**Window cleaning robot**

Households with tall or hard-to-reach panes need a robot that cleans the glass alone and sprays its own water. The user sets it on the pane with one hand, starts it, and takes it off when it is done. It must stay on wet glass when the mains fail, until someone can fetch it. The cleaning surface must reach the window frame, and come off for washing without tools. Water spilt in filling, and damp from the pane, must not reach the electrics.

The buyer makes small household appliances. It has moulding, press and machining shops, a toolroom and an assembly hall, and regular suppliers of castings, springs, rubber, textiles, foam, sheet metal, extrusions, circuit boards, motors, bearings and batteries. It packs its existing adapter and safety rope with the robot.

| Target or limit | Value |
|---|---|
| Yearly volume | 60,000 |
| Size, at most | 325 x 165 x 90 mm |
| Mass without water, at most | 1.3 kg |
| Water carried | 50 ml |
| Supply | 24 V, 3 A (72 W); 5.5 x 2.5 mm barrel plug with M8 x 0.75 locking collar |
| Cleaning rate | 1 m² a minute |
| Travel on an upright pane | sideways, up and down |
| Hold after mains failure | 30 minutes, at a friction of 0.3 on wet glass |
| Reach | nothing stands out beyond the cleaning surface |
| Safety rope | 5 mm, tied to the body |
| Rechargeable battery, if any | IEC 62133-2 |
| Factory cost without adapter, at most | €45 |

## Design

**1. What must not let go**

I aim for 1.14 kg, so the filled robot weighs 1.19 kg x 9.81 = 11.7 N. At a friction of 0.3 it needs at least 39 N of pressing force after the mains fail. This case sizes the fan and the battery. While cleaning, the same force has to resist the robot's own scrubbing.

**2. Two turning discs**

A tracked body with one large suction cup would hold harder. A cup of 110 x 270 mm fits the size limit and gives 80 N at 2.7 kPa. But its tracks run on the glass it has just wetted, and its cloth only wipes.

I choose two cloth-covered discs, each a leaky suction cup. One grips while its drive swings the body, the other scrubs, and then they swap. The same two drives clean and travel.

The axes are 147 mm apart and the cloths 143 mm across, which leaves 4 mm between them. The body follows the discs and stays inside a line drawn taut round both cloths, by 1.5 mm at the ends and 2.5 mm at the sides.

**3. One fan for both discs**

Two fans would keep one disc holding when the other leaks. They would also need a second motor and driver, which the cost aim doesn't favour. One fan sits at the centre and draws through a duct from both discs.

- The 64 mm impeller at 20,000 rpm has a tip speed of 67 m/s. Half of 1.2 x 67² gives about 2.7 kPa.
- Suction is full out to a radius of 53 mm and falls to nothing at 68 mm. That equals 116 cm², or 31 N a disc.
- Impeller and shroud are glass-filled nylon, moulded and welded.
- Two walled flues carry the damp exhaust to a grille between the discs. A foam gasket seals duct and flues against the housing.

**4. Drives that stay put without power**

A plain spur train could be turned back by the body's weight while only one disc grips, so its motor would need current to hold. A single-start worm with a lead angle of 5.7° holds by itself at a friction of 0.14, and needs at least 0.1 x cos 20° = 0.09; what the greased pair has is to be measured before release. The worm also lets the motor lie flat beside the fan. The price is efficiency: about 39% passes through.

- Motor: 0.085 N m at 825 rpm. With 40 teeth, the disc gets 0.085 x 40 x 0.39 = 1.3 N m at 20.6 rpm, and 1.75 N m at the current limit.
- Scrubbing at a friction of 0.5 takes 0.5 x 31 N x 60.5 mm = 0.94 N m, plus about 0.1 for the seal.
- A cloth dragged without turning would ask 0.5 x 31 N x 147 mm = 2.3 N m of the gripping drive, more than it gives and more than the gripping cloth can hold. The scrubbing disc must therefore turn as it travels. It turns against the swing, and faster, so its reaction helps.
- Worm thrust at the peak is 1.75 N m / 20 mm = 88 N. One ball bearing, trapped between housing walls, takes it both ways.
- Each disc shaft runs in a 6800 bearing below and a 686 above.

Brass worms run on greased acetal wheels. The wheel's teeth are thickened and the brass thread thinned, because acetal is the weaker. There are no encoders, again for cost: an inertial sensor measures the swing, and motor current shows the frame.

**5. Holding on when the mains fail**

The discs stop and the fan runs on from a bought, protected pack of 14.8 V and 18.5 Wh. A pack certified by its supplier spares us that approval.

- At 18,300 rpm the suction falls to 2.7 x (18.3/20)² = 2.26 kPa, or 52 N on both discs.
- The estimated draw is 28.5 W, so half an hour takes 14.3 Wh.
- A pack of 16.3 Wh would have 12% in hand when new, and ageing would use that up. To be enough until it has aged to 80%, the pack needs 14.3/0.8 = 17.9 Wh. Cells of 1.25 Ah give 18.5 Wh.
- A gauge on the main board counts the battery's energy, and the robot refuses to start on less than 14.3 Wh.
- The battery switch latches, so a controller reset leaves the fan running. For the same reason there is no emergency stop for the fan.

**6. Water on both sides**

The 50 ml tank wraps round one gear case. Its floor is about 27 cm² and its depth 19 mm. A weighted limp hose draws from the lowest corner while the tank end is up.

A nozzle at each side of the waist holds a piezo mesh atomiser, so the robot can wet the glass ahead whichever way it goes. A pump circulates water through both nozzles and back to the tank, which carries the air out. The filler lies under a cloth ring and has a silicone plug. A gasket round its neck keeps spills out there, but the nozzle caps pass the floor with an open gap of about 0.15 mm, and the rope's eye is open by 0.2 mm where chassis and shell meet. Both places need seals, and then a spill test with the grip's vents underneath, as in filling.

**7. Cloths off by hand**

Each cloth is stretched over a polypropylene ring by an elastic hem. Four hooked lugs snap the ring into the disc. The lugs are pointed and find the bays between the disc's vanes, so the user needn't line them up.

The ring's lower edge is nearly square, because a round one lifts the cloth off the glass beside the frame. Rounded by 5 mm, it would leave the 3 mm thick cloth 8 mm short; rounded by 0.5 mm, it leaves it 3.5 mm short.

**8. Housing and wiring**

At 60,000 a year the housing is moulded in ABS, with 2 mm as the usual wall. Chassis and gear cover part on the worms' axis, so drives drop in from above.

The main board lies over one drive and the battery over the other. Plugs line the board's edges, and plug families and pin counts keep different loads apart. No wire crosses a turning joint. Two of the hoses pass over the fan hood, one on each side of its motor. The socket sits in a well that takes the adapter's collar, and a 6.5 mm eye takes the rope. One hand grips the waist, 98 mm across; whether a small one can is to be tried. How the user then stops the fan has still to be settled.

**Making**

- Moulded: housing, fan parts, discs, rings, tank, nozzles, button, light guide and receiver windows. Draft and rounded inner corners are drawn in.
- Moulded, then hobbed: worm wheels, whose helical teeth a straight draw would not free.
- Turned: worms, then broached; disc shafts, then milled.
- Stamped: motor plates.
- Pressed in rubber or silicone: seals and filler plug.
- Die-cut foam: gaskets and battery pad.
- From suppliers, to our drawings: circuit boards and cloths.
- Bought: motors, bearings, pump, atomisers, hoses, battery, sensors and 45 screws.

**Assembly and service**

1. Fit grille, nozzles and lower bearings to the chassis.
2. Lay in motors with worms; wind in each wheel and press its shaft home.
3. Screw down the gear cover with its gasket, then the fan unit.
4. Fit pump, tank and hoses, the link hose before the feed hose. Test for leaks.
5. Fit board and battery, and plug in the leads.
6. Close the top with six screws from below.
7. Fit filler plug, seals, discs and cloths.

For service, four of the six shell screws lie under the cloths and two at the waist.

**Check**

| Target | Verdict |
|---|---|
| Size | Met: 290 x 143 x 80 mm |
| Mass | Not shown: 1.14 kg is an aim; the pieces' masses have to be added up against 1.3 kg |
| Water | To be measured: 27 cm² x 19 mm is 51 ml, less about 1 ml for the pick-up and the lid's ridge |
| Supply | Not shown: fan 1.5 A + drives 2 x 0.65 A + electronics 0.15 A = 2.95 A at the limits, which leaves 0.05 A for their tolerances; these have to be worked out |
| Cleaning rate | Missed on paper, and to be tested. Before any overlap it takes 0.123 m/s x 0.136 m, a swing of 8.0 rpm; the faster the swing, the more the scrubbing cloth drags and the sooner the gripping one slips. Here the scrubbing cloth turns at 20.6 - 8.0 = 12.6 rpm, or 0.08 m/s at 60.5 mm, and is mostly dragged. At 0.123 m/s, or 19.4 rpm, its drag would still overload the gripping cloth, so the discs need a third more, 1.33 x 19.4 + 8.0 = 34 rpm, and stronger motors that together keep to the 3 - 1.5 - 0.15 = 1.35 A left by fan and electronics; whether that feeds them with a grippier cloth is to be checked |
| Travel | Missed at the wet-glass friction of 0.3, where one disc alone slips; at higher friction to be tested. Holding the body level takes √(0.38² + 0.46²) = 0.60, and the other cloth's drag adds to it. The cloths need a fabric that grips wet glass better than that, still to be found, as the size limit has no room for enough suction area and the adapter can't feed a stronger fan |
| Hold | Friction needed is 11.7/52 = 0.23, within 0.3. The suction and the 30 minutes are to be tested |
| Reach | Missed by 3.5 mm as drawn: the body stays at least 1.5 mm inside the cloths, but the 3 mm thick cloth turns up round the ring's edge. Whether it gives enough against the frame to wipe that strip too is to be tested; unless it does, its edge needs a soft fringe. Round cloths also leave up to 71.5 x √2 - 68 = 33 mm unwiped in the pane's corners; the buyer has yet to be asked about that |
| Rope | Passes the eye, but looped round the body's end it stands 5 - 1.5 = 3.5 mm out beyond the cloth, and a knot underneath has only 10.5 mm above the turning cloth. The end needs a recess for it; the eye's strength is to be tested |
| Battery standard | To be confirmed by the supplier's certificate |
| Volume | Served by moulding and stamping |
| Cost | Not costed, which has to be done before release; one fan and no encoders serve it |

Weak spots:

- One disc alone carries the weight only above a friction of 0.38. With the body level, the weight also turns it with 11.7 N x 73.5 mm = 0.86 N m, which by itself needs 0.46. The robot therefore cleans in sideways rows with its tank end up, and lies level only to change rows. On a slip the controller stops both discs, which together hold 0.3 x 62 N = 19 N; whether the inertial sensor notices in time is to be tested.
- Both discs share one duct, so a leak at one weakens both. A pressure sensor watches for it, and the controller stops the discs at 2.2 kPa, 30% above the 39 N / 231 cm² = 1.7 kPa that just holds.

The model that follows doesn't have the faster discs, with their stronger motors, the grippier cloth, the seals at nozzle caps and rope eye, or the rope's recess. Its release waits for all of these, and for what is left open above.

design.py (build123d, millimetres) builds the pieces and their assembly, and ends with product, the parts list, where each made piece names the folder of its shop programs. Its other words: bodies: what moves as one, the first standing still; joins: how the copies of a body hold; joints: a tree, each at 0 in the pose drawn; holds_by: the pair that keeps a setting, or hand, or load; stops: copies that meet at the end of a range; couples: gears, screws, belts and cables; cables: drawn only; order: each copy with the way it comes from, and how far; show: about six seconds of the product at work; stands: false if it is held, hung or bolted down; mounted: what a wall, door or bench holds; tube: a soft hose that may be pinched shut; yearly: how many are made in a year; spec: the ratings, loads, sizes and flows of such a product; drives: what moves each axis; tools: tool points with their payload; tolerances: datums, sizes and fits that matter, by piece. Part 1 of 3:

FILE: design.py
"""Twin-disc window cleaning robot with two sprays.

Pieces are drawn in the body's frame: X along the body, Y across it, Z away from the glass.
"""
import math
from functools import cache

from build123d import *


# Moulding
WALL = 2
RIM_WALL = 2.2
THIN_WALL = 1.5
RIB = 1.2
DRAFT = 0.6
SHOW_DRAFT = 1.5
SHUT_OFF_DRAFT = 3
LEAD_IN = 0.4
CORNER_R, ROOF_R, THIN_R, BLEND_R = 1, 0.9, 0.75, 1.2  # inside corners: of walls, under the shell's roof, of thin walls, and upright ones
RIB_R, BOSS_R = 0.6, 0.5  # at the feet of ribs and bosses: smaller, so that the face behind doesn't sink

# Thread-forming screws: shank, length, head, head height; and their pilot hole, clearance hole and boss
BIG_SCREW, BIG_PILOT, BIG_CLEAR, BIG_BOSS = (2.9, 13, 5.5, 2.4), 2.3, 3.4, 6.2
SMALL_SCREW, SMALL_PILOT, SMALL_CLEAR, SMALL_BOSS = (2.2, 6.5, 4.2, 1.8), 1.75, 2.6, 4.8
NOZZLE_SCREW, PILOT_DEPTH = (2.2, 8, 4.2, 1.8), 13
MOTOR_SCREW, MOTOR_CLEAR = (3, 5, 5.6, 2.4), 3.4
DISC_SCREW, DISC_PITCH, DISC_CLEAR = (4, 10, 8, 3.1), 0.7, 4.5

# Body
DISC_X = 73.5
BODY = (74.5, 69, 62)  # outline at the seam: centre and radius of the ends, half the waist
UNDER_Z, SEAM_Z, BAND_Z, DECK_Z, TOP_Z = 23.5, 40, 50, 72, 80
FLOOR_Z = UNDER_Z + WALL
EDGE_R, BAND_R = 1.5, 3
LIP_INSET, LIP_H, LIP_PLAY = 1.2, 2, 0.15  # lap joint at the seam
DECK = (64, 54.3, 48.3)
GRIP = (64, 55, 49)
GRIP_EDGE_H = 1.5
CROWN = [(0, 73.5), (1.2, 75.3), (4.5, 77.3), (10.5, 79), (19, TOP_Z)]  # inset and height of the grip's crown
GRIP_INSIDE = (64, 55, 47)
CROWN_INSIDE = [(2.2, DECK_Z - 0.5), (2.8, 73.6), (5.6, 75.5), (11, 77), (19.2, TOP_Z - WALL)]
SCOOP = [(70, 47), (46.5, 62.5), (44.3, 79)]  # section of the finger scoop at the waist
SCOOP_COVE, SCOOP_AXIS_Y, SCOOP_SPAN = 14, 295, 44
RECESS_D = 7
WAIST_SCREW, WAIST_TOWER_Z = (-25.5, 56), SEAM_Z
END_SCREW_R, END_SCREW_ANGLE, END_TOWER_Z = 56, 50, 46  # under the cloths
ROPE_EYE, ROPE_EYE_D = (-132.5, 0), 6.5
GRIP_SCREWS = [(30, 26), (30, -26), (-30, 26), (-30, -26), (100, 0), (-100, 0)]
GRIP_PEGS = [(8, 29), (8, -29)]  # off centre, so that the grip fits one way only
VENT_D, VENT_RINGS = 2.2, [(0, 1), (4, 6), (8, 12)]  # rosette that lets cooling air in over the fan motor
PEG_D, PEG_H, PEG_PLAY = 3, 3, 0.1

# Exhaust grille
GRILLE_L, GRILLE_W, GRILLE_Z, GRILLE_R, GRILLE_DRAFT = 39, 74.6, 18, 5, 8
CELL, CELL_PITCH, CELLS, CELL_DEPTH = (4.1, 8.4), (6.3, 10.4), (2, 6), 3.5
GRILLE_SCREWS = [(12.5, 0), (-12.5, 0)]
GRILLE_WELL_D, GRILLE_BOSS_Z = 5, 31
EXHAUST = (-14, 4, 18.5, 33)  # window in the floor over the grille
FLUE_X, FLUE_Y, FLUE_R = (-20, 5), 37.4, 2  # walls round that window keep the damp exhaust out of the housing

# Cloth, ring and disc
CLOTH_R, CLOTH_T, CLOTH_H, CLOTH_EDGE_R, HEM_R = 71.5, 3, 13, 3.5, 58  # the edge is tight, so that the cloth wipes close to the frame
ELASTIC_R, ELASTIC_T = (61, 65), 1  # sewn under the hem
LEDGE_R, COLLAR_R, COLLAR_Z = 46.5, 50.2, 14  # ring
RELIEF_R, RELIEF = 53, 1  # the ring stands off the cloth out to here, so that the vacuum has more area
RING_R, RING_RIBS = 69.9, 24  # the cloth is stretched over it
LUGS, LUG_T, LUG_PLAY, LUG_TOP_Z, LUG_POINT = 4, 1.7, 0.15, 22.3, 40  # each fills a bay between two vanes, and its point turns the ring into place
HOOK_W, HOOK, HOOK_RAMP, HOOK_LEAD_IN = 6, 0.7, 60, 30  # the lugs' hooks snap on with about 25 N, and a hand peels them off from one side
STUD_D, STUD_H, STUD_RINGS = 1, 0.8, (56, 62)  # they bite into the cloth
SKIRT_R, DISC_TOP_Z, LAND_R = 50, 21, 43  # disc
SKIRT_Z, CATCH_Z = CLOTH_T + RELIEF + WALL, DISC_TOP_Z - WALL
VANES, VANE_T, WINDOW_R = 12, 1.5, (14, 40)
HUB_D, HUB_TOP_Z, HUB_FLOOR, HUB_RECESS_D, HUB_PLAY = 14, 22.8, 3, 9, 0.22  # the socket tapers, and is snug at its floor
HEEL_R, HEEL_H, LIP_R, LIP_T, LIP_BEND = (43.1, 45.1), 1.6, 48.6, 0.8, 0.5  # rotary seal: its greased lip presses with 3 N and drags under 0.1 N m
SEAL_RIB_H = 1.5

# Disc drive, in a frame on the disc's axis with the worm along y
DRIVE_ANGLE = 71
MODULE, TEETH, PRESSURE_ANGLE, BACKLASH = 1, 40, 20, 0.2
TOOTH_GAIN = 0.25  # the acetal teeth are so much thicker than half a pitch, and the thread thinner
WHEEL_FACE, WHEEL_RIM_R, WHEEL_WEB, WHEEL_RIBS = 8, 16.5, 2.4, 6
WORM_PITCH_D, WORM_HALF, WORM_NECK_D = 10, 6.5, 7.4
WORM_ENDS, WORM_SHOULDERS, END_PLAY = (-21.5, 16.7), (-14.5, 11.5), 0.1
WORM_SOCKET, WORM_PILOT = (4.05, 3.55, 6), (3, 15)  # slides onto the motor's D shaft: diameter, across the flat, depth; and the hole that takes the broach's chips
WORM_LEAD = math.pi * MODULE
WHEEL_LEAD = math.pi * TEETH * WORM_PITCH_D
WORM_D, WORM_ROOT_D = WORM_PITCH_D + 2 * MODULE, WORM_PITCH_D - 2.5 * MODULE
WORM_X = (MODULE * TEETH + WORM_PITCH_D) / 2
SPLIT_Z = 38.5  # chassis and cover meet on the worm's axis
POCKET_R, CASE_TOP_Z, TROUGH = 22, 48, 7.5
SEAT_Y, SEAT_WALL, SHOULDER_D = 13, 2.7, 11
THRUST_Y = 21  # the far bearing lies between two walls, and takes the worm's thrust both ways
LOWER_BEARING, SMALL_BEARING = (10, 19, 5, 12.9), (6, 13, 5, 8.2)  # 6800 and 686: bore, outside, width, inner ring
RACE_DEPTH = 0.5
CLIP, CLIP_GROOVE = (4, 9, 0.7), 0.75  # DIN 6799: groove, outside, thickness
SEAT_GRIP, SEAT_PLAY, SEAT_LAND, END_FLOAT, JOURNAL_OVER, WHEEL_GRIP = 0.1, 0.03, 3, 0.3, 0.008, 0.1
SHAFT_END_Z, SHAFT_D, SHAFT_HEX, COLLAR_D, COLLAR_H, SHAFT_CHAMFER = 11.5, 9.7, 8.5, 12, 2, 0.3
SHAFT_TAP_DEPTH, SHAFT_DRILL_DEPTH = 9, 12
FLATS_END_Z, UPPER_BEARING_Z, SOCKET_TOP_Z = 23, 43.5, 50.5
SHAFT_COLLAR_Z = FLOOR_Z + LOWER_BEARING[2]
WHEEL_HUB_Z = (SHAFT_COLLAR_Z + COLLAR_H, UPPER_BEARING_Z - 0.7)
SHAFT_TOP_Z = UPPER_BEARING_Z + SMALL_BEARING[2]
GEARHEAD_D, GEARHEAD_L, CAN_D, MOTOR_L = 25, 17, 24.4, 48  # 25GA-370 gear motor
MOTOR_BOSS, MOTOR_SHAFT, MOTOR_HOLES, MOTOR_TAGS = (7, 2.5), (4, 10, 3.5), 17, 17
MOTOR_FACE_Y, HUMP_Y, CRADLE_Y, CRADLE_PLAY = 21, (14.5, 58), (33, 56), 0.2
PLATE_T, PLATE_R, PLATE_HALF, PLATE_TAB, PLATE_BORE = 1.5, 12.5, 8.5, 18, 7.2
PLATE_TOP_R, PLATE_CORNER, PLATE_PLAY = 8, 1, 0.15
CASE_BOSS_R = 28.7
CASE_SCREWS = [(43, 25.6), (WORM_X, -26.5), (-25.1, -13.9)]
CASE_PEG_ANGLES = (-125, 45)  # unlike, so that the cover fits one way only
GATE_TAB = (106, 112, 12.5, 17.5)  # on the cover

# Duct and fan
DUCT_X, DUCT_Y, DUCT_R, PORT_R = 45.5, 14, 4, 41.5
GASKET_T, GASKET_SQUEEZED, GASKET_W = 1.5, 1, 4
COVER_Z = SPLIT_Z + WALL
INLET_D, EYE_D, IMPELLER_R = 25.6, 22, 32
SHROUD_Z, IMPELLER_TOP_Z, IMPELLER_T, IMPELLER_HUB, EYE_LIP = 41.5, 50, 1.3, (8, 41.3), 2
GLUE_GAP = 0.06
BLADES, BLADE = 12, [(12.6, 0), (21, -17), (31.3, -21)]  # radius and angle along a blade, whose tip is radial
BACK_RIBS, BACK_RIB_R = 6, (17, 24)  # they draw cooling air down through the motor
VOLUTE = [(33.2, -60), (33.8, 6), (34.4, 72), (37.2, 96), (39.5, 120)]  # radius and angle along each of its two halves, from the tongue to the end of the diffuser
OUTLET = (29, 84, 119)  # in the cover, under each diffuser: inner radius, and angles
HOOD_Z, HOOD_EDGE_R, HOOD_DRAFT, SLEEVE_Z = 55.4, 3.5, 1, 63
HOOD_EARS, HOOD_PEG = [(33.5, 21), (33.5, -21), (-33.5, 21), (-33.5, -21)], (38.5, -10)
FAN_SLOT = (10, 13, 30, 60)  # four air passages through the motor and the hood's roof
FAN_MOTOR_D, FAN_MOTOR_L, FAN_BOSS, FAN_SHAFT, FAN_HOLES, FAN_MAGNET = 36, 21, (10, 1.5), (4, 12.4, 3.5), 25, (15, 11)

# Spray
NOZZLE_Y, CAP_D, CAP_WALL, CAP_SLOPE = 49.6, 19, 1.4, 35
JET = (1.3, 16.6)  # the jet's centre on the sloping face: outward from the cap's axis, and height
NOSE_D, DIMPLE_D = 7, 9
ATOMISER_D, ATOMISER_T, MESH_D = 12, 1, 0.8
SEAL_D, SEAL_BORE, SEAL_T, SEAL_SQUEEZE, LEAD_D = 14.4, 8.5, 2, 0.5, 2.2
CHAMBER_D, CHAMBER_Y, CHAMBER_WALL, PILOT_PLAY = 9, -1, 1.7, 0.1  # inside of the nozzle
EAR_Z, EAR_T, EAR_R, EAR_ANGLES = 31, 1.2, 13, (153, 333)
LEAD_HOLE = (0, 6.8)
HOSE_D, HOSE_BORE, HOSE_BEND = 5, 3, 7  # silicone hose 3 x 5
SPIGOT_D, SPIGOT_BORE, SPIGOT_H, SPIGOT_X = 3.4, 1.5, 5.5, 3
BARB_D, BARB_L = 3.9, 2.5
TANK_R, TANK_ANGLES, TANK_Z, TANK_CORNER = (33, 65.5), (-108, 14), (26.5, 47), 4  # 50 ml
FILLER, FILLER_D, FILLER_Z, NECK_GASKET_D = (58, 0), 8, 23, 15
TANK_EARS, TANK_PORTS = [(56, 20), (58, -114)], [(44, -58), (39, -97)]  # radius and angle about the upper disc
TANK_RIBS, TANK_RIB_R = (-28, -72), (50, 57)
TANK_VENT, TANK_VENT_D, MEMBRANE = (48, -15), 2, (8, 0.3)
PICK_UP, PICK_UP_WAY, PICK_UP_Z = (3, 2), [(41, -80), (50, -94)], 32.5  # a limp silicone hose 2 x 3, whose weight falls to the tank's lowest corner
PICK_UP_NIPPLE, PICK_UP_WEIGHT = (2.4, 1, 4.5), (8, 12)  # diameter, bore and length; diameter and length
PLUG_HEAD, PLUG_STEM, PLUG_BEAD = (12, 1.6), (8.5, 7), 9.2
PUMP_AT, PUMP_L, PUMP_W, PUMP_HEAD, PUMP_EAR_Y, PUMP_EAR_Z = (42.5, -38), 30, 13, 10, 10, 31

# Electrics
BOARD_X, BOARD_L, BOARD_W, BOARD_R, BOARD_Z, BOARD_T = -74, 74, 76, 7, 55.5, 1.6
BOARD_POSTS, BOARD_PEG, BOARD_HOLE = [(-43, 31), (-104, 31), (-104, -31)], (-43, -31), 2.5
SENSOR_AT, SENSOR_W, SENSOR_H, SENSOR_PORT = (-41.5, 0), 7, 4, (3.2, 5)
BATTERY_AT, BATTERY_CELL, BATTERY_L, BATTERY_Z = (79, -3), 14.5, 67, 52
PAD_W, PAD_T, PAD_R = 36, 2, 3
BUTTON_X, BUTTON_D, BUTTON_FLANGE, BUTTON_PLAY, BUTTON_TRAVEL, BUTTON_SUNK = 58, 12, (14.2, 1.2), 0.4, 0.25, 1
GUIDE_D, GUIDE_BARREL, GUIDE_STEP_Z = 15.8, 18.6, 76.7
LID_BOARD, LID_BOARD_R, LID_BOARD_Z, LID_PLUG_X = (-26, 11, 13), 2, 69.4, -19
LID_HOLES, LID_RESTS = [(-9, 9), (-9, -9)], [(-23, 0), (-23, -10)]
SWITCH_W, SWITCH_BODY_H, SWITCH_H, SWITCH_STEM = 6, 3.5, 4.3, 3.5
JACK_X, JACK_WELL_D, JACK_SEAT_Z, JACK_THREAD, JACK_PITCH = -82, 17, TOP_Z - 6, 8, 0.75
JACK_BODY, JACK_NOSE, JACK_TAGS, JACK_NUT = (11, 7), 8, (6, 3), (10, 2)
RECEIVER_AT, BACK_RECEIVER_AT, RECEIVER_D, RECEIVER_H = (19.2, -48.4), (-50, 0), 4.2, 6  # one looks through the pane, one into the room
SERIES = {  # side-entry sockets, JST and Molex: pitch, end, back, front, height
    "PH": (2, 1.95, 1.35, 6.25, 4.8), "XH": (2.5, 2.45, 2.3, 9.2, 6.1), "ZH": (1.5, 2.25, 2, 4, 3.7), "PicoBlade": (1.25, 1.5, 1.05, 4.45, 3.5),
}
PLUG_OUT = 2
PLUGS = {  # on the main board: series, ways, X, edge. Like plugs have like pins and like loads.
    "near atomiser": ("PicoBlade", 2, -51.5, 1), "upper motor": ("PH", 2, -58.5, 1), "fan": ("XH", 4, -68.8, 1),
    "lid": ("PH", 4, -81.1, 1), "battery": ("XH", 3, -92.2, 1),
    "far atomiser": ("PicoBlade", 2, -52, -1), "receiver": ("PH", 3, -60.5, -1), "pump": ("ZH", 2, -69, -1),
    "lower motor": ("PH", 2, -77, -1), "back receiver": ("PH", 3, -84.9, -1), "supply": ("XH", 2, -93.7, -1),
}

ADD, CUT = Mode.ADD, Mode.SUBTRACT
ORIGIN = (0, 0)


# ---------------------------------------------------------------- places

def polar(r, angle, about=ORIGIN):
    return (about[0] + r * math.cos(math.radians(angle)), about[1] + r * math.sin(math.radians(angle)))


def both(points):
    """The points, and the same half a turn round the body's centre."""
    return [*points, *((-x, -y) for x, y in points)]


def spot(place, *point):
    return tuple((place * Pos(*point)).position)


UPPER, LOWER = (DISC_X, 0), (-DISC_X, 0)
HALF_TURN, FLIP = Rot(0, 0, 180), Rot(180, 0, 0)
DRIVES = [turn * Pos(*UPPER) * Rot(0, 0, DRIVE_ANGLE) for turn in (Pos(), HALF_TURN)]
WORM_AXIS = Location(Plane((WORM_X, 0, SPLIT_Z), (-1, 0, 0), (0, 1, 0)))
MOTOR_FACE = Location(Plane((WORM_X, MOTOR_FACE_Y, SPLIT_Z), (1, 0, 0), (0, -1, 0)))
NOZZLES = [turn * Pos(0, NOZZLE_Y) for turn in (Pos(), HALF_TURN)]
JET_FACE = Pos(0, *JET) * Rot(CAP_SLOPE, 0, 0)  # its z points into the nozzle
NOZZLE_EARS = [polar(EAR_R, angle) for angle in EAR_ANGLES]
NOZZLE_PORTS = [(side * SPIGOT_X, CHAMBER_Y) for side in (1, -1)]
NOZZLE_TOP_Z = EAR_Z + EAR_T + WALL
NOZZLE_SCREWS = [spot(nozzle, *ear)[:2] for nozzle in NOZZLES for ear in NOZZLE_EARS]
COVER_SCREWS = [spot(drive, *screw)[:2] for drive in DRIVES for screw in CASE_SCREWS]
COVER_PEGS = [polar(CASE_BOSS_R, angle, axis) for angle, axis in zip(CASE_PEG_ANGLES, (UPPER, LOWER))]
END_SCREWS = both([polar(END_SCREW_R, side * END_SCREW_ANGLE, UPPER) for side in (1, -1)])
TOWERS = [(both([WAIST_SCREW]), WAIST_TOWER_Z), (END_SCREWS, END_TOWER_Z)]
TANK_SCREWS = [polar(*ear, UPPER) for ear in TANK_EARS]
TANK_TOP_Z = TANK_Z[1] + THIN_WALL
PUMP_SCREWS = [(PUMP_AT[0], PUMP_AT[1] + side * PUMP_EAR_Y) for side in (1, -1)]
PUMP_PORTS = [((PUMP_L - PUMP_HEAD) / 2, side * SPIGOT_X) for side in (-1, 1)]
PUMP_Z = PUMP_EAR_Z + WALL  # its axis
LID_SCREWS = [(BUTTON_X + x, y) for x, y in LID_HOLES]
SWITCH_Z = LID_BOARD_Z + BOARD_T
BUTTON_UNDER_Z = GUIDE_STEP_Z - BUTTON_PLAY - BUTTON_FLANGE[1]
BATTERY_W, BATTERY_TOP_Z = 4 * BATTERY_CELL, BATTERY_Z + BATTERY_CELL
RECEIVERS = [Pos(*RECEIVER_AT), Pos(*BACK_RECEIVER_AT, TOP_Z + UNDER_Z) * FLIP]
LID_PLUG = Pos(BUTTON_X + LID_PLUG_X, LID_BOARD[2] - SERIES["PH"][3], LID_BOARD_Z) * FLIP


def plug_place(name):
    """The middle of a socket's row of pins; its mouth lies at the board's edge."""
    series, _, x, edge = PLUGS[name]
    return Pos(x, edge * (BOARD_W / 2 - SERIES[series][3]), BOARD_Z + BOARD_T) * Rot(0, 0, 90 + 90 * edge)


# ---------------------------------------------------------------- sketches and features

def rect(x0, x1, y0, y1, r=0):
    with BuildSketch() as sketch:
        with Locations(((x0 + x1) / 2, (y0 + y1) / 2)):
            RectangleRounded(x1 - x0, y1 - y0, r) if r else Rectangle(x1 - x0, y1 - y0)
    return sketch.sketch


def circle(r, at=ORIGIN):
    with BuildSketch() as sketch:
        with Locations(at):
            Circle(r)
    return sketch.sketch


def lug(a, b, width):
    """A bar with round ends from a to b."""
    with BuildSketch() as sketch:
        SlotCenterPoint(((a[0] + b[0]) / 2, (a[1] + b[1]) / 2), b, width)
    return sketch.sketch


def sector(r0, r1, a0, a1):
    with BuildSketch() as sketch:
        Circle(r1)
        Circle(r0, mode=CUT)
        Polygon(ORIGIN, *(polar(3 * r1, a) for a in (a0, (a0 + a1) / 2, a1)), align=None, mode=Mode.INTERSECT)
    return sketch.sketch


def waisted(outline, inset=0):
    """Two round ends, joined by hollow arcs."""
    centre, r, waist = outline
    hollow = (centre ** 2 + waist ** 2 - r ** 2) / (2 * (r - waist))
    x, y = polar(r - inset, math.degrees(math.atan2(waist + hollow, -centre)), (centre, 0))
    with BuildSketch() as sketch:
        with BuildLine():
            for s in (1, -1):
                ThreePointArc((s * x, -s * y), (s * (centre + r - inset), 0), (s * x, s * y))
                ThreePointArc((s * x, s * y), (0, s * (waist - inset)), (-s * x, s * y))
        make_face()
    return sketch.sketch


def inset_of(sketch, amount):
    with BuildSketch() as smaller:
        add(sketch)
        offset(amount=-amount)
    return smaller.sketch


def blended(sketch, count):
    """The sketch with so many of its corners rounded, those nearest to the origin."""
    with BuildSketch() as outline:
        add(sketch)
        fillet(outline.vertices().sort_by_distance((0, 0, 0))[:count], BLEND_R)
    return outline.sketch


def rounded(corners):
    """A polygon whose corners are x, y and radius."""
    with BuildSketch() as sketch:
        Polygon(*(corner[:2] for corner in corners), align=None)
        for x, y, r in corners:
            fillet(sketch.vertices().sort_by_distance((x, y, 0))[0], r)
    return sketch.sketch


def hexagon(across):
    with BuildSketch() as sketch:
        RegularPolygon(across / 2, 6, major_radius=False)
    return sketch.sketch


def flatted(d, across):
    return circle(d / 2) & rect(-across / 2, across / 2, -d, d)


def d_shaped(d, across):
    return circle(d / 2) & rect(-d, across - d / 2, -d, d)


def drafted(sketch, root, tip, draft=DRAFT):
    """A prism that has the sketch at height root and narrows toward tip."""
    face, way = sketch.faces()[0], Vector(0, 0, abs(tip - root))
    solid = Solid.extrude_taper(face, way, draft) if draft else Solid.extrude(face, way)
    return Pos(0, 0, root) * (solid if tip > root else solid.mirror(Plane.XY))


def draw(sketch, root, tip, draft=DRAFT, mode=ADD):
    add(drafted(sketch, root, tip, draft), mode=mode)


def plate(sketch, z0, z1, mode=ADD):
    draw(sketch, z0, z1, 0, mode)


def cones(points, d, root, tip, draft=DRAFT):
    """Round bosses or core pins of diameter d at their tips."""
    grow, way = abs(tip - root) * math.tan(math.radians(draft)), (0, 0, math.copysign(1, tip - root))
    seats = [Plane((x, y, root), (1, 0, 0), way) for x, y in points]
    return [Solid.make_cone(d / 2 + grow, d / 2, abs(tip - root), seat) if draft else Solid.make_cylinder(d / 2, abs(tip - root), seat) for seat in seats]


def bosses(points, d, root, tip, draft=DRAFT, mode=ADD):
    add(cones(points, d, root, tip, draft), mode=mode)


def holes(points, d, z0, z1):
    bosses(points, d, z0, z1, 0, CUT)


def pilots(points, d, mouth, end):
    """Cored holes, of diameter d where a screw's thread or a peg begins to bear."""
    taper = 2 * (abs(end - mouth) - 3) * math.tan(math.radians(DRAFT))
    bosses(points, d - taper, mouth, end, mode=CUT)


def round_roots(part, z, r, way=1):
    """Rounds the sharp feet of the walls, ribs and bosses that rise in that way from height z."""
    walls = [face for face in part.faces() if (face.center().Z - z) * way > 0.01]
    level = lambda edge: all(abs((edge @ t).Z - z) < 0.001 for t in (0, 0.5, 1))
    fillet([edge for wall in walls for edge in wall.edges() if level(edge) and abs(wall.normal_at(edge @ 0.5).Z) < 0.9], r)


def lead_ins(points, d, z, way=-1, size=LEAD_IN):
    """Chamfers the mouths of holes that run from z in that way."""
    add([Solid.make_cone(d / 2 + size, d / 2, size, Plane((x, y, z), (1, 0, 0), (0, 0, way))) for x, y in points], mode=CUT)


def spun(profile):
    """A solid of revolution about z. A third number at a corner rounds it."""
    with BuildSketch(Plane.XZ) as section:
        Polygon(*(corner[:2] for corner in profile), align=None)
        for r, z, *radius in profile:
            if radius:
                fillet(section.vertices().sort_by_distance((r, z, 0))[0], radius[0])
    return Solid.revolve(section.sketch.faces()[0], 360, Axis.Z)


def prism(plane, corners, start, end):
    """A polygon of that plane, drawn out along the plane's normal."""
    with BuildSketch(plane.offset(start)) as section:
        Polygon(*corners, align=None)
    return Solid.extrude(section.sketch.faces()[0], plane.z_dir * (end - start))


def lying(d, y0, y1):
    """A cylinder on the worm's axis."""
    return Solid.make_cylinder(d / 2, y1 - y0, Plane((WORM_X, y0, SPLIT_Z), (1, 0, 0), (0, 1, 0)))


def spigots(points, z):
    """Barbed nipples for the water hoses."""
    neck = SPIGOT_H - BARB_L
    nipple = spun([(0, 0), (SPIGOT_D / 2, 0), (SPIGOT_D / 2, neck), (BARB_D / 2, neck), (HOSE_BORE / 2, SPIGOT_H), (0, SPIGOT_H)])
    add([Pos(x, y, z) * nipple for x, y in points])


def case_outline():
    """The outside of the wheel's pocket, the worm's trough and the thrust bearing's box."""
    side = TROUGH + WALL
    return circle(POCKET_R + WALL) + rect(WORM_X - 12, WORM_X + side, -SEAT_Y - SEAT_WALL, SEAT_Y + SEAT_WALL) + rect(WORM_X - side, WORM_X + side, -THRUST_Y, 0)


def hollow_case(floor):
    """Cuts a gear case's rooms from the split to that height, and the half seats of the worm's bearings."""
    _, outside, width, _ = SMALL_BEARING
    draw(circle(POCKET_R) + rect(WORM_X - 12, WORM_X + TROUGH, -SEAT_Y, SEAT_Y), SPLIT_Z, floor, mode=CUT)
    draw(rect(WORM_X - TROUGH, WORM_X + TROUGH, SEAT_WALL - THRUST_Y, -SEAT_Y - SEAT_WALL), SPLIT_Z, floor, mode=CUT)
    add(lying(SHOULDER_D, -THRUST_Y - 1, -SEAT_Y + 1), mode=CUT)
    add(lying(outside, WORM_SHOULDERS[0] - width - END_PLAY, WORM_SHOULDERS[0] + END_PLAY), mode=CUT)
    add(lying(outside, SEAT_Y - 1, MOTOR_FACE_Y - PLATE_T), mode=CUT)


def duct_outline(grow):
    return rect(-DUCT_X - grow, DUCT_X + grow, -DUCT_Y - grow, DUCT_Y + grow, DUCT_R + grow)


def flue_outline(grow, start):
    return rect(FLUE_X[0] - grow, FLUE_X[1] + grow, start, FLUE_Y + grow, FLUE_R + grow)


@cache
def volute(grow=0):
    """Two spirals, each of which widens from its tongue to a diffuser over an outlet."""
    with BuildSketch() as sketch:
        with BuildLine():
            for turn in (0, 180):
                points = [polar(r, angle + turn) for r, angle in VOLUTE]
                ThreePointArc(*points[:3])
                ThreePointArc(*points[2:])
                Line(points[-1], (-points[0][0], -points[0][1]))
        make_face()
        fillet(sketch.vertices().sort_by_distance((0, 0, 0))[-2:], WALL)
        if grow:
            offset(amount=grow)
    return sketch.sketch


def grille_outline(inset=0):
    return rect(inset - GRILLE_L / 2, GRILLE_L / 2 - inset, inset - GRILLE_W / 2, GRILLE_W / 2 - inset, GRILLE_R - inset)


def ties(pairs, root, tip, mode=ADD):
    """Ribs that tie bosses to walls."""
    add([drafted(lug(a, b, THIN_WALL), root, tip) for a, b in pairs], mode=mode)


# ---------------------------------------------------------------- housing

@cache
def make_chassis():
    seat, tab = LOWER_BEARING[1], WORM_X + PLATE_TAB
    posts = ((COVER_SCREWS + HOOD_EARS, SPLIT_Z, BIG_BOSS, BIG_PILOT), (COVER_PEGS, SPLIT_Z, BIG_BOSS, PEG_D + PEG_PLAY), (TANK_SCREWS, TANK_Z[1], BIG_BOSS, BIG_PILOT),
             (PUMP_SCREWS, PUMP_EAR_Z, SMALL_BOSS, SMALL_PILOT), (NOZZLE_SCREWS, EAR_Z, SMALL_BOSS, SMALL_PILOT))
    with BuildPart() as chassis:
        draw(waisted(BODY), SEAM_Z, UNDER_Z, SHOW_DRAFT)
        fillet(chassis.edges().group_by(Axis.Z)[0], EDGE_R)
        plate(waisted(BODY, LIP_INSET), SEAM_Z, SEAM_Z + LIP_H)
        draw(waisted(BODY, RIM_WALL - 0.05), SEAM_Z + LIP_H, FLOOR_Z, SHOW_DRAFT, CUT)

        # Towers for the shell's screws, and the rope's eye
        for points, top in TOWERS:
            bosses(points, RECESS_D + 2 * THIN_WALL, FLOOR_Z, top + THIN_WALL)
        ties([(ROPE_EYE, (1.8 - BODY[0] - BODY[1], 0))], FLOOR_Z, SEAM_Z - 2)
        bosses([ROPE_EYE], ROPE_EYE_D + 2 * WALL, FLOOR_Z, SEAM_Z)
        round_roots(chassis, FLOOR_Z, CORNER_R)

        # Suction duct with the exhaust flues beside it, gear pockets and bearing bosses
        draw(blended(duct_outline(WALL + 0.1) + flue_outline(WALL + 0.1, 0) + HALF_TURN * flue_outline(WALL + 0.1, 0), 4), FLOOR_Z, SPLIT_Z - GASKET_SQUEEZED)
        draw(duct_outline(0), SPLIT_Z - GASKET_SQUEEZED, FLOOR_Z, mode=CUT)
        with PolarLocations(0, 2):
            draw(flue_outline(0, DUCT_Y + WALL), SPLIT_Z - GASKET_SQUEEZED, FLOOR_Z, mode=CUT)
        with Locations(*DRIVES):
            draw(blended(case_outline(), 2), FLOOR_Z, SPLIT_Z)
            hollow_case(FLOOR_Z)
            bosses([ORIGIN], seat + 2 * WALL, FLOOR_Z, SHAFT_COLLAR_Z + LEAD_IN)
            for y, d in zip(CRADLE_Y, (GEARHEAD_D, CAN_D)):
                draw(rect(WORM_X - d / 2 - WALL, WORM_X + d / 2 + WALL, y - WALL / 2, y + WALL / 2), FLOOR_Z, SPLIT_Z)
        round_roots(chassis, FLOOR_Z, RIB_R)

        # Bosses for grille, cover, hood, tank, pump and nozzles, with their ties
        bosses(GRILLE_SCREWS, SMALL_BOSS, FLOOR_Z, GRILLE_BOSS_Z)
        for points, top, boss, _ in posts:
            bosses(points, boss, FLOOR_Z, top)
        round_roots(chassis, FLOOR_Z, BOSS_R)
        round_case = COVER_SCREWS[2::3] + COVER_PEGS
        axes = [(math.copysign(DISC_X, x), 0) for x, _ in round_case]
        ties([(p, tuple(c + (v - c) * (POCKET_R + 1.2) / CASE_BOSS_R for v, c in zip(p, axis))) for p, axis in zip(round_case, axes)], FLOOR_Z, SPLIT_Z - 3)
        ties([((x, y), (x, math.copysign(DUCT_Y + 1.2, y))) for x, y in HOOD_EARS], FLOOR_Z, SPLIT_Z - 3)

        # Bearing seats, motor cradles and the slots for the motor plates
        with Locations(*DRIVES):
            holes([ORIGIN], seat - SEAT_GRIP, FLOOR_Z, SHAFT_COLLAR_Z + LEAD_IN)
            lead_ins([ORIGIN], seat - SEAT_GRIP, SHAFT_COLLAR_Z + LEAD_IN)
            holes([ORIGIN], seat - 3, UNDER_Z, FLOOR_Z)
            for y, d in zip(CRADLE_Y, (GEARHEAD_D, CAN_D)):
                add(lying(d + CRADLE_PLAY, y - WALL, y + WALL), mode=CUT)
            draw(rect(tab - 4.7, tab + 2.3, MOTOR_FACE_Y - PLATE_T - 2.1, MOTOR_FACE_Y + 2.1), FLOOR_Z, SPLIT_Z)
            draw(rect(tab - 6, tab + 0.4, MOTOR_FACE_Y - PLATE_T - 0.3, MOTOR_FACE_Y + 0.3), SPLIT_Z, FLOOR_Z, mode=CUT)
            ties([(CASE_SCREWS[1], (WORM_X, 1 - THRUST_Y))], FLOOR_Z, SPLIT_Z - 7)

        # Underside: ribs that centre the rotary seals, the grille's register and the sprue's pad
        with Locations(UPPER, LOWER):
            plate(circle(HEEL_R[0] - GLUE_GAP) - circle(HEEL_R[0] - RIB), UNDER_Z - SEAL_RIB_H, UNDER_Z)
        plate(grille_outline(WALL + 0.3) - grille_outline(WALL + 0.3 + RIB), UNDER_Z - RIB, UNDER_Z)
        bosses([ORIGIN], 6, UNDER_Z, UNDER_Z - SEAL_RIB_H, 10)

        # Holes of the bosses, the towers and the rope's eye
        holes(GRILLE_SCREWS, SMALL_PILOT, UNDER_Z, GRILLE_BOSS_Z - THIN_WALL)
        for points, top, _, pilot in posts:
            pilots(points, pilot, top, FLOOR_Z + 0.2 if top <= SPLIT_Z else top - PILOT_DEPTH)
        bosses(TANK_SCREWS, BIG_BOSS - 2 * THIN_WALL, UNDER_Z, TANK_Z[1] - PILOT_DEPTH - THIN_WALL, mode=CUT)
        lead_ins(COVER_PEGS, PEG_D + PEG_PLAY, SPLIT_Z)
        for points, top in TOWERS:
            bosses(points, RECESS_D - 0.3, UNDER_Z, top - WALL, mode=CUT)
            lead_ins(points, RECESS_D - 0.2, UNDER_Z, 1, 0.6)
            holes(points, BIG_CLEAR, top - WALL, top)
            holes(points, BIG_BOSS + 0.5, top, top + THIN_WALL)
        bosses([ROPE_EYE], ROPE_EYE_D, UNDER_Z, SEAM_Z, mode=CUT)
        lead_ins([ROPE_EYE], ROPE_EYE_D + 0.2, UNDER_Z, 1, 1)

        # Openings: a suction port over each disc, the exhausts, the nozzles, the filler neck and the receiver
        with PolarLocations(0, 2):
            plate(duct_outline(-0.6) & circle(PORT_R, UPPER), UNDER_Z, FLOOR_Z + RIB_R, CUT)
            plate(rect(*EXHAUST, 2), UNDER_Z, FLOOR_Z + RIB_R, CUT)
        holes(both([(0, NOZZLE_Y)]), CAP_D + 0.3, UNDER_Z, FLOOR_Z + CORNER_R)
        holes([polar(*FILLER, UPPER)], FILLER_D + 2 * THIN_WALL + 0.5, UNDER_Z, FLOOR_Z)
        holes([RECEIVER_AT], RECEIVER_D + 2 * RIB + 0.2, UNDER_Z, FLOOR_Z)
    return chassis.part


@cache
def shell_body(inset, bottom=SEAM_Z):
    """The shell's band, shoulder and scoops, that far inside its skin."""
    knee, lean = BAND_Z - 0.35 * inset, math.tan(math.radians(SHOW_DRAFT))
    levels = [(BODY, inset + (bottom - SEAM_Z) * lean, bottom), (BODY, inset + (knee - SEAM_Z) * lean, knee), (DECK, inset / 2, DECK_Z - inset)]
    with BuildSketch(Plane.YZ) as scoop:
        Polygon(*SCOOP, (SCOOP[0][0], SCOOP[-1][1]), align=None)
        fillet(scoop.vertices().sort_by_distance((*SCOOP[1], 0))[0], SCOOP_COVE)
        if inset:
            offset(amount=inset, kind=Kind.INTERSECTION)
    axis = Axis((0, SCOOP_AXIS_Y, 0), (0, 0, 1))
    cutter = Solid.revolve(scoop.sketch.faces()[0].rotate(axis, -SCOOP_SPAN / 2), SCOOP_SPAN, axis)
    with BuildPart() as body:
        loft([Pos(0, 0, z) * waisted(outline, amount) for outline, amount, z in levels], ruled=True)
        fillet([edge for edge in body.edges() if abs(edge.center().Z - knee) < 0.01], BAND_R - inset * 0.8)
        with PolarLocations(0, 2):
            add(cutter, mode=CUT)
    return body.part


@cache
def make_top_shell():
    roof = DECK_Z - WALL
    bx, by = BATTERY_AT
    fence_x, fence_y = BATTERY_L / 2 + 0.5, BATTERY_W / 2 + 0.5
    with BuildPart() as room:  # the inside, less what hangs from the roof
        add(shell_body(WALL, SEAM_Z - 1))
        fillet(room.edges().group_by(Axis.Z)[-1], ROOF_R)
        for rib in (rect(bx - 18, bx + 12, by + fence_y, by + fence_y + RIB), rect(bx - 18, bx + 12, by - fence_y - RIB, by - fence_y),
                    rect(bx + fence_x, bx + fence_x + RIB, by - 9, by + 15), rect(bx - fence_x - RIB, bx - fence_x, by - 23, by - 13)):
            draw(rib, roof, BATTERY_TOP_Z - 8, mode=CUT)
        for y in (-18, 16):
            draw(rect(bx - 20, bx + 24, y - RIB / 2, y + RIB / 2), roof, BATTERY_TOP_Z, mode=CUT)
        round_roots(room, roof, RIB_R, -1)
        for points, top in TOWERS:
            bosses(points, BIG_BOSS, roof, top, mode=CUT)
        bosses([ROPE_EYE], ROPE_EYE_D + 2 * WALL, roof, SEAM_Z + 0.2, mode=CUT)
        ties([[polar(r, a, UPPER) for r in TANK_RIB_R] for a in TANK_RIBS], roof, TANK_TOP_Z + 0.3, CUT)  # they back the tank against knocks
    with BuildPart() as shell:
        add(shell_body(0))
        add(room.part, mode=CUT)
        plate(waisted(BODY, LIP_INSET - LIP_PLAY) - waisted(BODY, WALL + 0.7), SEAM_Z, SEAM_Z + LIP_H + 0.3, CUT)
        for (points, top), depth in zip(TOWERS, (13.5, 15)):
            pilots(points, BIG_PILOT, top, top + depth)
        bosses([ROPE_EYE], ROPE_EYE_D, roof, SEAM_Z, mode=CUT)

        # The deck is open over the fan motor, the back receiver, the lid board and the DC socket
        holes([BACK_RECEIVER_AT], 3 * RECEIVER_D, roof, DECK_Z)
        holes([ORIGIN], FAN_MOTOR_D + 10, roof, DECK_Z)
        plate(rect(BUTTON_X + LID_BOARD[0] - 2, BUTTON_X + LID_BOARD[1] + 2, -LID_BOARD[2] - 2, LID_BOARD[2] + 2, 3), roof - RIB_R, DECK_Z, CUT)
        holes([(JACK_X, 0)], JACK_WELL_D + 8, roof, DECK_Z)
        holes(GRIP_SCREWS, SMALL_CLEAR, roof, DECK_Z)
        holes(GRIP_PEGS, PEG_D + 0.25, roof, DECK_Z)
    return shell.part


def crown(outline, rows):
    return Solid.make_loft([Pos(0, 0, z) * waisted(outline, inset).wires()[0] for inset, z in rows])


@cache
def make_grip():
    roof = TOP_Z - WALL
    with BuildPart() as grip:
        add(crown(GRIP, CROWN))
        plate(waisted(GRIP), DECK_Z, DECK_Z + GRIP_EDGE_H)
        add(crown(GRIP_INSIDE, CROWN_INSIDE), mode=CUT)
        for points, bottom in ((GRIP_SCREWS, DECK_Z), (LID_SCREWS, SWITCH_Z)):
            bosses(points, SMALL_BOSS, roof + 0.5, bottom)
            holes(points, SMALL_PILOT, bottom, roof)
        bosses([(BUTTON_X + x, y) for x, y in LID_RESTS], WALL, roof + 0.5, SWITCH_Z)
        bosses(GRIP_PEGS, PEG_D, roof + 0.5, DECK_Z - WALL)
        holes([(BUTTON_X, 0)], GUIDE_D + 0.3, roof, TOP_Z)
        holes([polar(r, k * 360 / count) for r, count in VENT_RINGS for k in range(count)], VENT_D, roof, TOP_Z)
        holes([BACK_RECEIVER_AT], RECEIVER_D + 2 * RIB + 0.2, roof, TOP_Z)
        # The well takes the locking nut of the supply lead
        bosses([(JACK_X, 0)], JACK_WELL_D + 2 * WALL, roof, JACK_SEAT_Z - WALL, 3)
        bosses([(JACK_X, 0)], JACK_WELL_D, TOP_Z, JACK_SEAT_Z, 3, CUT)
        with Locations((JACK_X, 0)):
            plate(flatted(JACK_THREAD + 0.3, JACK_THREAD - 0.5), JACK_SEAT_Z - WALL, JACK_SEAT_Z, CUT)
    return grip.part


@cache
def make_grille():
    half_x, half_y = ((pitch * (count - 1) + cell) / 2 + RIB for cell, pitch, count in zip(CELL, CELL_PITCH, CELLS))
    with BuildPart() as grille:
        draw(grille_outline(), UNDER_Z, GRILLE_Z, GRILLE_DRAFT)
        fillet(grille.edges().group_by(Axis.Z)[0], EDGE_R)
        draw(grille_outline(WALL - 0.1), UNDER_Z, GRILLE_Z + WALL, GRILLE_DRAFT, CUT)
        draw(rect(-half_x, half_x, -half_y, half_y, 1.5), GRILLE_Z + WALL, GRILLE_Z + CELL_DEPTH)
        with GridLocations(*CELL_PITCH, *CELLS):
            draw(rect(-CELL[0] / 2, CELL[0] / 2, -CELL[1] / 2, CELL[1] / 2, 0.8), GRILLE_Z, GRILLE_Z + CELL_DEPTH, mode=CUT)
        bosses(GRILLE_SCREWS, GRILLE_WELL_D + 2 * RIB - 0.4, GRILLE_Z + WALL, UNDER_Z)
        bosses(GRILLE_SCREWS, GRILLE_WELL_D - 0.3, GRILLE_Z, UNDER_Z - THIN_WALL, mode=CUT)
        holes(GRILLE_SCREWS, SMALL_CLEAR, GRILLE_Z, UNDER_Z)
    return grille.part


@cache
def cover_body():
    """The gear cover before it is hollowed."""
    hump = GEARHEAD_D / 2 + WALL
    wide = rect(WORM_X - hump - 1, WORM_X + hump + 1, *HUMP_Y)
    with BuildPart() as cover:
        plate(volute(WALL), SPLIT_Z, COVER_Z)
        with PolarLocations(0, 2):
            plate(flue_outline(3.5, 0), SPLIT_Z, COVER_Z)
        plate(rect(-DISC_X, DISC_X, -DUCT_Y - 3.5, DUCT_Y + 3.5), SPLIT_Z, COVER_Z)
        plate(rect(*GATE_TAB), SPLIT_Z, COVER_Z)
        for screw in HOOD_EARS:
            plate(lug(ORIGIN, screw, 7), SPLIT_Z, COVER_Z)
        for x, y in COVER_SCREWS[2::3] + COVER_PEGS + BOARD_POSTS:
            plate(lug((math.copysign(DISC_X, x), 0), (x, y), 7), SPLIT_Z, COVER_Z)
        with Locations(*DRIVES):
            plate(rect(WORM_X, CASE_SCREWS[0][0] + 3.5, HUMP_Y[0] + 2, CASE_SCREWS[0][1] + 3.5, 3), SPLIT_Z, COVER_Z)
            plate(rounded([(WORM_X - 9, 2 - THRUST_Y, 0.5), (WORM_X, CASE_SCREWS[1][1] - 7.5, 3.5), (WORM_X + 9, 2 - THRUST_Y, 0.5)]), SPLIT_Z, COVER_Z)
            draw(case_outline(), SPLIT_Z, CASE_TOP_Z)
            draw(rect(WORM_X - TROUGH - 1, WORM_X + TROUGH + 1, -THRUST_Y - 0.5, -SEAT_Y), SPLIT_Z, CASE_TOP_Z, SHUT_OFF_DRAFT)
            add(lying(2 * hump, HUMP_Y[0] - 1, HUMP_Y[1] + 1) & drafted(wide, SPLIT_Z, SPLIT_Z + hump + 1, 3))
            bosses([ORIGIN], SMALL_BEARING[1] + 2 * WALL, CASE_TOP_Z, SOCKET_TOP_Z)
        with Locations(UPPER, LOWER):  # stiffening grid, which also carries the battery
            for a in (-12, 12):
                plate(rect(a - RIB / 2, a + RIB / 2, -16, 16), CASE_TOP_Z, SOCKET_TOP_Z)
                plate(rect(-16, 16, a - RIB / 2, a + RIB / 2), CASE_TOP_Z, SOCKET_TOP_Z)
    return cover.part


@cache
def make_gear_cover():
    seat, face = SMALL_BEARING[1], MOTOR_FACE_Y - 0.3
    with BuildPart() as cover:
        add(cover_body())
        bosses(BOARD_POSTS, SMALL_BOSS, COVER_Z, BOARD_Z)
        pilots(BOARD_POSTS, SMALL_PILOT, BOARD_Z, BOARD_Z - SMALL_SCREW[1])
        bosses(BOARD_POSTS, SMALL_BOSS - 2 * RIB, SPLIT_Z, BOARD_Z - SMALL_SCREW[1] - THIN_WALL, mode=CUT)
        bosses([BOARD_PEG], 3.6, CASE_TOP_Z, BOARD_Z)
        bosses([BOARD_PEG], BOARD_HOLE - 0.4, BOARD_Z, BOARD_Z + WALL)
        with Locations(*DRIVES):
            hollow_case(CASE_TOP_Z - WALL)
            bosses([ORIGIN], seat + 2 * WALL, CASE_TOP_Z - WALL, UPPER_BEARING_Z)
            holes([ORIGIN], seat + SEAT_PLAY, UPPER_BEARING_Z, SHAFT_TOP_Z + END_FLOAT)  # a slip fit: the cover goes on and off without loading the balls
            bosses([ORIGIN], seat + SEAT_PLAY, UPPER_BEARING_Z, SHAFT_TOP_Z + END_FLOAT - SEAT_LAND, 5, CUT)
            bosses([ORIGIN], seat - 3, SHAFT_TOP_Z, SHAFT_TOP_Z + 0.7, 15, CUT)
            add(lying(GEARHEAD_D + 0.4, SEAT_Y, MOTOR_FACE_Y + 1) & drafted(rect(WORM_X - 14, WORM_X + 14, SEAT_Y + 3.6, MOTOR_FACE_Y + 0.6), SPLIT_Z, SPLIT_Z + 14), mode=CUT)
            add(lying(GEARHEAD_D + CRADLE_PLAY, face - 1, HUMP_Y[1] + 1) & drafted(rect(WORM_X - 14, WORM_X + 14, face, HUMP_Y[1] + 1), SPLIT_Z, SPLIT_Z + 14), mode=CUT)
        bosses(COVER_PEGS, PEG_D, SPLIT_Z, SPLIT_Z - PEG_H, 0)
        chamfer(cover.edges().group_by(Axis.Z)[0], LEAD_IN)
        holes(COVER_SCREWS + HOOD_EARS, BIG_CLEAR, SPLIT_Z, COVER_Z)
        holes([ORIGIN], INLET_D, SPLIT_Z, COVER_Z)
        with PolarLocations(0, 2):
            plate(sector(OUTLET[0], 2 * IMPELLER_R, *OUTLET[1:]) & volute(-0.2), SPLIT_Z, COVER_Z, CUT)
        bosses(both([HOOD_PEG]), PEG_D, COVER_Z, COVER_Z + WALL, 0)
        bosses(both([HOOD_PEG]), PEG_D - 2 * LEAD_IN, COVER_Z + WALL, COVER_Z + PEG_H, 20)
        bosses([SENSOR_AT], SPIGOT_D, COVER_Z, COVER_Z + SPIGOT_H, 1)  # the board shuts its hose in
        bosses([SENSOR_AT], SPIGOT_BORE, SPLIT_Z, COVER_Z + SPIGOT_H, mode=CUT)
    return cover.part


def box_corners(x0, x1, y0, y1, r):
    return [(x0, y0, r), (x1, y0, r), (x1, y1, r), (x0, y1, r)]

def gasket_corners():
    """The gasket's outline and its three openings: the duct and the two flues."""
    out, lip = (WALL + GASKET_W) / 2, (GASKET_W - WALL) / 2
    x, y, (x0, x1) = DUCT_X + out, DUCT_Y + out, FLUE_X
    turned = lambda corners: [(-a, -b, r) for a, b, r in corners]
    half = [(x, y, DUCT_R + out), (x1 + out, y, 1), *box_corners(x0 - out, x1 + out, y, FLUE_Y + out, FLUE_R + out)[2:], (x0 - out, y, 1), (-x, y, DUCT_R + out)]
    flue = box_corners(x0 + lip, x1 - lip, y, FLUE_Y - lip, FLUE_R - lip)
    return half + turned(half), box_corners(lip - DUCT_X, DUCT_X - lip, lip - DUCT_Y, DUCT_Y - lip, DUCT_R - lip), flue, turned(flue)


@cache
def make_duct_gasket():
    outline, *openings = gasket_corners()
    with BuildPart() as gasket:
        plate(rounded(outline), 0, GASKET_T)
        for opening in openings:
            plate(rounded(opening), 0, GASKET_T, CUT)
    return gasket.part


# ---------------------------------------------------------------- fan

def hood_body(inset=0):
    with BuildPart(mode=Mode.PRIVATE) as body:
        draw(volute(WALL - inset), COVER_Z, HOOD_Z - inset, HOOD_DRAFT)
        fillet(body.edges().group_by(Axis.Z)[-1], HOOD_EDGE_R - inset)
    return body.part


@cache
def make_fan_hood():
    sleeve = FAN_MOTOR_D / 2 + 0.2
    with BuildPart() as hood:
        add(hood_body())
        for ear in HOOD_EARS + both([HOOD_PEG]):
            plate(lug(ORIGIN, ear, 6.6), COVER_Z, COVER_Z + WALL)
        add(hood_body(WALL), mode=CUT)
        bosses([ORIGIN], 2 * (sleeve + THIN_WALL), HOOD_Z, SLEEVE_Z)
        with PolarLocations(0, 4, 45):
            draw(rect(sleeve, sleeve + 9, -THIN_WALL / 2, THIN_WALL / 2), HOOD_Z, HOOD_Z + 4)
        bosses([ORIGIN], 2 * sleeve, SLEEVE_Z, HOOD_Z, mode=CUT)
        round_roots(hood, HOOD_Z, THIN_R)
        round_roots(hood, COVER_Z + WALL, BOSS_R)
        holes([ORIGIN], FAN_BOSS[0] + 0.2, HOOD_Z - WALL, HOOD_Z)
        holes(both([(FAN_HOLES / 2, 0)]), MOTOR_CLEAR, HOOD_Z - WALL, HOOD_Z)
        with PolarLocations(0, 4):
            plate(sector(*FAN_SLOT), HOOD_Z - WALL, HOOD_Z, CUT)
        holes(HOOD_EARS, BIG_CLEAR, COVER_Z, COVER_Z + WALL)
        holes(both([HOOD_PEG]), PEG_D + PEG_PLAY, COVER_Z, COVER_Z + WALL)
    return hood.part


@cache
def make_impeller():
    back, (d, _, across) = IMPELLER_TOP_Z - IMPELLER_T, FAN_SHAFT
    with BuildSketch() as blade:
        with BuildLine(mode=Mode.PRIVATE) as camber:
            ThreePointArc(*(polar(*point) for point in BLADE))
        SlotArc(camber.edge(), RIB)
    with BuildPart() as impeller:
        plate(circle(IMPELLER_R + WALL), back, IMPELLER_TOP_Z)
        bosses([ORIGIN], IMPELLER_HUB[0], back, IMPELLER_HUB[1], 3)
        with PolarLocations(0, BLADES):
            draw(blade.sketch, back, SHROUD_Z + IMPELLER_T)
        with PolarLocations(0, BACK_RIBS):
            plate(lug(*((r, 0) for r in BACK_RIB_R), RIB), IMPELLER_TOP_Z, IMPELLER_TOP_Z + RIB)
        round_roots(impeller, back, IMPELLER_T / 2, -1)
        round_roots(impeller, IMPELLER_TOP_Z, RIB_R)
        plate(circle(IMPELLER_R), IMPELLER_HUB[1], IMPELLER_TOP_Z + RIB, Mode.INTERSECT)  # the blades' fillets run out at the rim
        fillet(impeller.edges().group_by(Axis.Z)[0], WALL)
        plate(d_shaped(d + GLUE_GAP, across + GLUE_GAP), IMPELLER_HUB[1] + THIN_WALL, IMPELLER_TOP_Z, CUT)
        lead_ins([ORIGIN], d + GLUE_GAP, IMPELLER_TOP_Z)
    return impeller.part


@cache
def make_impeller_shroud():
    eye, top = EYE_D / 2, SHROUD_Z + IMPELLER_T
    with BuildPart() as shroud:  # the bead round the eye centres the blades; drawn as welded, without the ridges that melt
        add(spun([(eye, SHROUD_Z - EYE_LIP), (eye + RIB, SHROUD_Z - EYE_LIP), (eye + RIB, SHROUD_Z), (IMPELLER_R, SHROUD_Z), (IMPELLER_R, top),
                  (eye + 0.95, top), (eye + 0.9, top + 0.7), (eye, top + 0.7)]))
    return shroud.part


def motor_shaft(d, length, across, inside):
    with BuildPart() as shaft:
        bosses([ORIGIN], d, -inside, length, 0)
        chamfer(shaft.edges().group_by(Axis.Z)[-1], 0.3)
        plate(rect(across - d / 2, d, -d, d), length - 7, length, CUT)
    return shaft.part


@cache
def make_fan_motor():
    with BuildPart() as motor:
        add(spun([(0, -FAN_MOTOR_L), (6, -FAN_MOTOR_L), (7, 1.5 - FAN_MOTOR_L), (FAN_MOTOR_D / 2, 1.5 - FAN_MOTOR_L, 1), (FAN_MOTOR_D / 2, 0, 0.8),
                  (FAN_BOSS[0] / 2, 0), (FAN_BOSS[0] / 2, FAN_BOSS[1]), (0, FAN_BOSS[1])]))
        with PolarLocations(0, 4):  # cooling air passes between the windings
            plate(sector(*FAN_SLOT), -FAN_MOTOR_L, 0, CUT)
        holes([ORIGIN], FAN_SHAFT[0] + 0.08, -FAN_MOTOR_L, FAN_BOSS[1])
        holes([ORIGIN], FAN_MAGNET[0] + 0.8, -FAN_MAGNET[1] - 4.5, -3.5)
        holes(both([(FAN_HOLES / 2, 0)]), MOTOR_SCREW[0], -4, 0)
    return motor.part


@cache
def make_fan_rotor():
    with BuildPart() as rotor:
        add(motor_shaft(*FAN_SHAFT, FAN_MOTOR_L))
        bosses([ORIGIN], FAN_MAGNET[0], -FAN_MAGNET[1] - 4, -4, 0)
    return rotor.part


# ---------------------------------------------------------------- disc drive

@cache
def make_gear_motor():
    with BuildPart() as motor:
        add(spun([(0, -MOTOR_L - 2), (3.2, -MOTOR_L - 2), (3.2, -MOTOR_L), (CAN_D / 2, -MOTOR_L, 0.8), (CAN_D / 2, -GEARHEAD_L), (GEARHEAD_D / 2, -GEARHEAD_L),
                  (GEARHEAD_D / 2, 0, 0.3), (MOTOR_BOSS[0] / 2, 0), (MOTOR_BOSS[0] / 2, MOTOR_BOSS[1]), (0, MOTOR_BOSS[1])]))
        with Locations(*both([(MOTOR_TAGS / 2, 0)])):
            plate(rect(-0.25, 0.25, -1.1, 1.1), -MOTOR_L - 3, -MOTOR_L)
        holes([ORIGIN], MOTOR_SHAFT[0] + 0.08, -8.1, MOTOR_BOSS[1])
        holes(both([(0, MOTOR_HOLES / 2)]), MOTOR_SCREW[0], -5, 0)
    return motor.part


@cache
def make_gear_motor_shaft():
    return motor_shaft(*MOTOR_SHAFT, 8)


def motor_plate_outline():
    """The tab lies in the chassis's slot and takes the motor's torque."""
    with BuildSketch() as outline:
        Rectangle(2 * PLATE_HALF, 2 * PLATE_R)
        add(rect(0, PLATE_TAB, -PLATE_R, -PLATE_PLAY))
        fillet(outline.vertices().group_by(Axis.Y)[-1], PLATE_TOP_R)
        fillet([v for v in outline.vertices() if v.Y < 0], PLATE_CORNER)
    return outline.sketch


@cache
def make_motor_plate():
    with BuildPart() as part:
        plate(motor_plate_outline(), 0, PLATE_T)
        holes([ORIGIN], PLATE_BORE, 0, PLATE_T)
        holes(both([(0, MOTOR_HOLES / 2)]), MOTOR_CLEAR, 0, PLATE_T)
    return part.part


def worm_profile():
    """Radius and place of each corner of the worm's blank, from the far end."""
    (far, near), (thrust, floating), c = WORM_ENDS, WORM_SHOULDERS, SHAFT_CHAMFER
    journal, neck, tip, groove, clip = (SMALL_BEARING[0] + JOURNAL_OVER) / 2, WORM_NECK_D / 2, WORM_D / 2, CLIP[0] / 2, thrust - SMALL_BEARING[2]
    return [(journal - c, far), (journal, far + c), (journal, clip - CLIP_GROOVE), (groove, clip - CLIP_GROOVE), (groove, clip), (journal, clip), (journal, thrust), (neck, thrust),
            (neck, -WORM_HALF - 1), (tip, 1.3 - WORM_HALF), (tip, WORM_HALF - 1.3), (neck, WORM_HALF + 1), (neck, floating), (journal, floating), (journal, near - c), (journal - c, near)]


def worm_gap(r):
    """Width of the thread's groove at that radius."""
    return WORM_LEAD / 2 + TOOTH_GAIN + BACKLASH + 2 * (r - WORM_PITCH_D / 2) * math.tan(math.radians(PRESSURE_ANGLE))


def worm_socket():
    return HALF_TURN * d_shaped(*WORM_SOCKET[:2])


@cache
def make_worm():
    root, tip, end = WORM_ROOT_D / 2, WORM_D / 2 + 0.2, WORM_ENDS[1]
    with BuildSketch(Plane.XZ) as gap:
        Polygon((root, -worm_gap(root) / 2), (tip, -worm_gap(tip) / 2), (tip, worm_gap(tip) / 2), (root, worm_gap(root) / 2), align=None)
    turn = Solid.sweep(gap.sketch.faces()[0], Wire([Edge.make_helix(WORM_LEAD, WORM_LEAD, WORM_PITCH_D / 2)]), is_frenet=True)
    with BuildPart() as worm:
        add(spun([(0, WORM_ENDS[0]), *worm_profile(), (0, end)]), rotation=(0, 0, 40))
        for k in range(-3, 3):
            add(Pos(0, 0, k * WORM_LEAD) * turn, mode=CUT, clean=False)
        holes([ORIGIN], WORM_PILOT[0], end - WORM_PILOT[1], end)
        lead_ins([ORIGIN], WORM_PILOT[0], end, size=0.75)
        plate(worm_socket(), end - WORM_SOCKET[2], end, CUT)
    return worm.part


@cache
def make_clip():
    groove, outside, thick = CLIP
    with BuildPart() as clip:
        plate(circle(outside / 2) - circle(groove / 2) - rect(0, outside, -0.42 * groove, 0.42 * groove), 0, thick)
    return clip.part


def wheel_outline():
    """Involute teeth with round roots."""
    pitch = MODULE * TEETH / 2
    base, root, foot, tip = pitch * math.cos(math.radians(PRESSURE_ANGLE)), pitch - 1.25 * MODULE, pitch - MODULE, pitch + MODULE
    involute = lambda r: math.sqrt((r / base) ** 2 - 1) - math.acos(base / r)
    half = lambda r: math.degrees((WORM_LEAD / 2 + TOOTH_GAIN) / (2 * pitch) + involute(pitch) - involute(r))
    with BuildSketch() as outline:
        with BuildLine():
            for k in range(TEETH):
                a = k * 360 / TEETH
                for side in (-1, 1):
                    ThreePointArc(*(polar(r, a + side * half(r)) for r in (foot, pitch, tip)))
                Line(polar(tip, a - half(tip)), polar(tip, a + half(tip)))
                ThreePointArc(polar(foot, a + half(foot)), polar(root, a + 180 / TEETH), polar(foot, a + 360 / TEETH - half(foot)))
        make_face()
    return outline.sketch
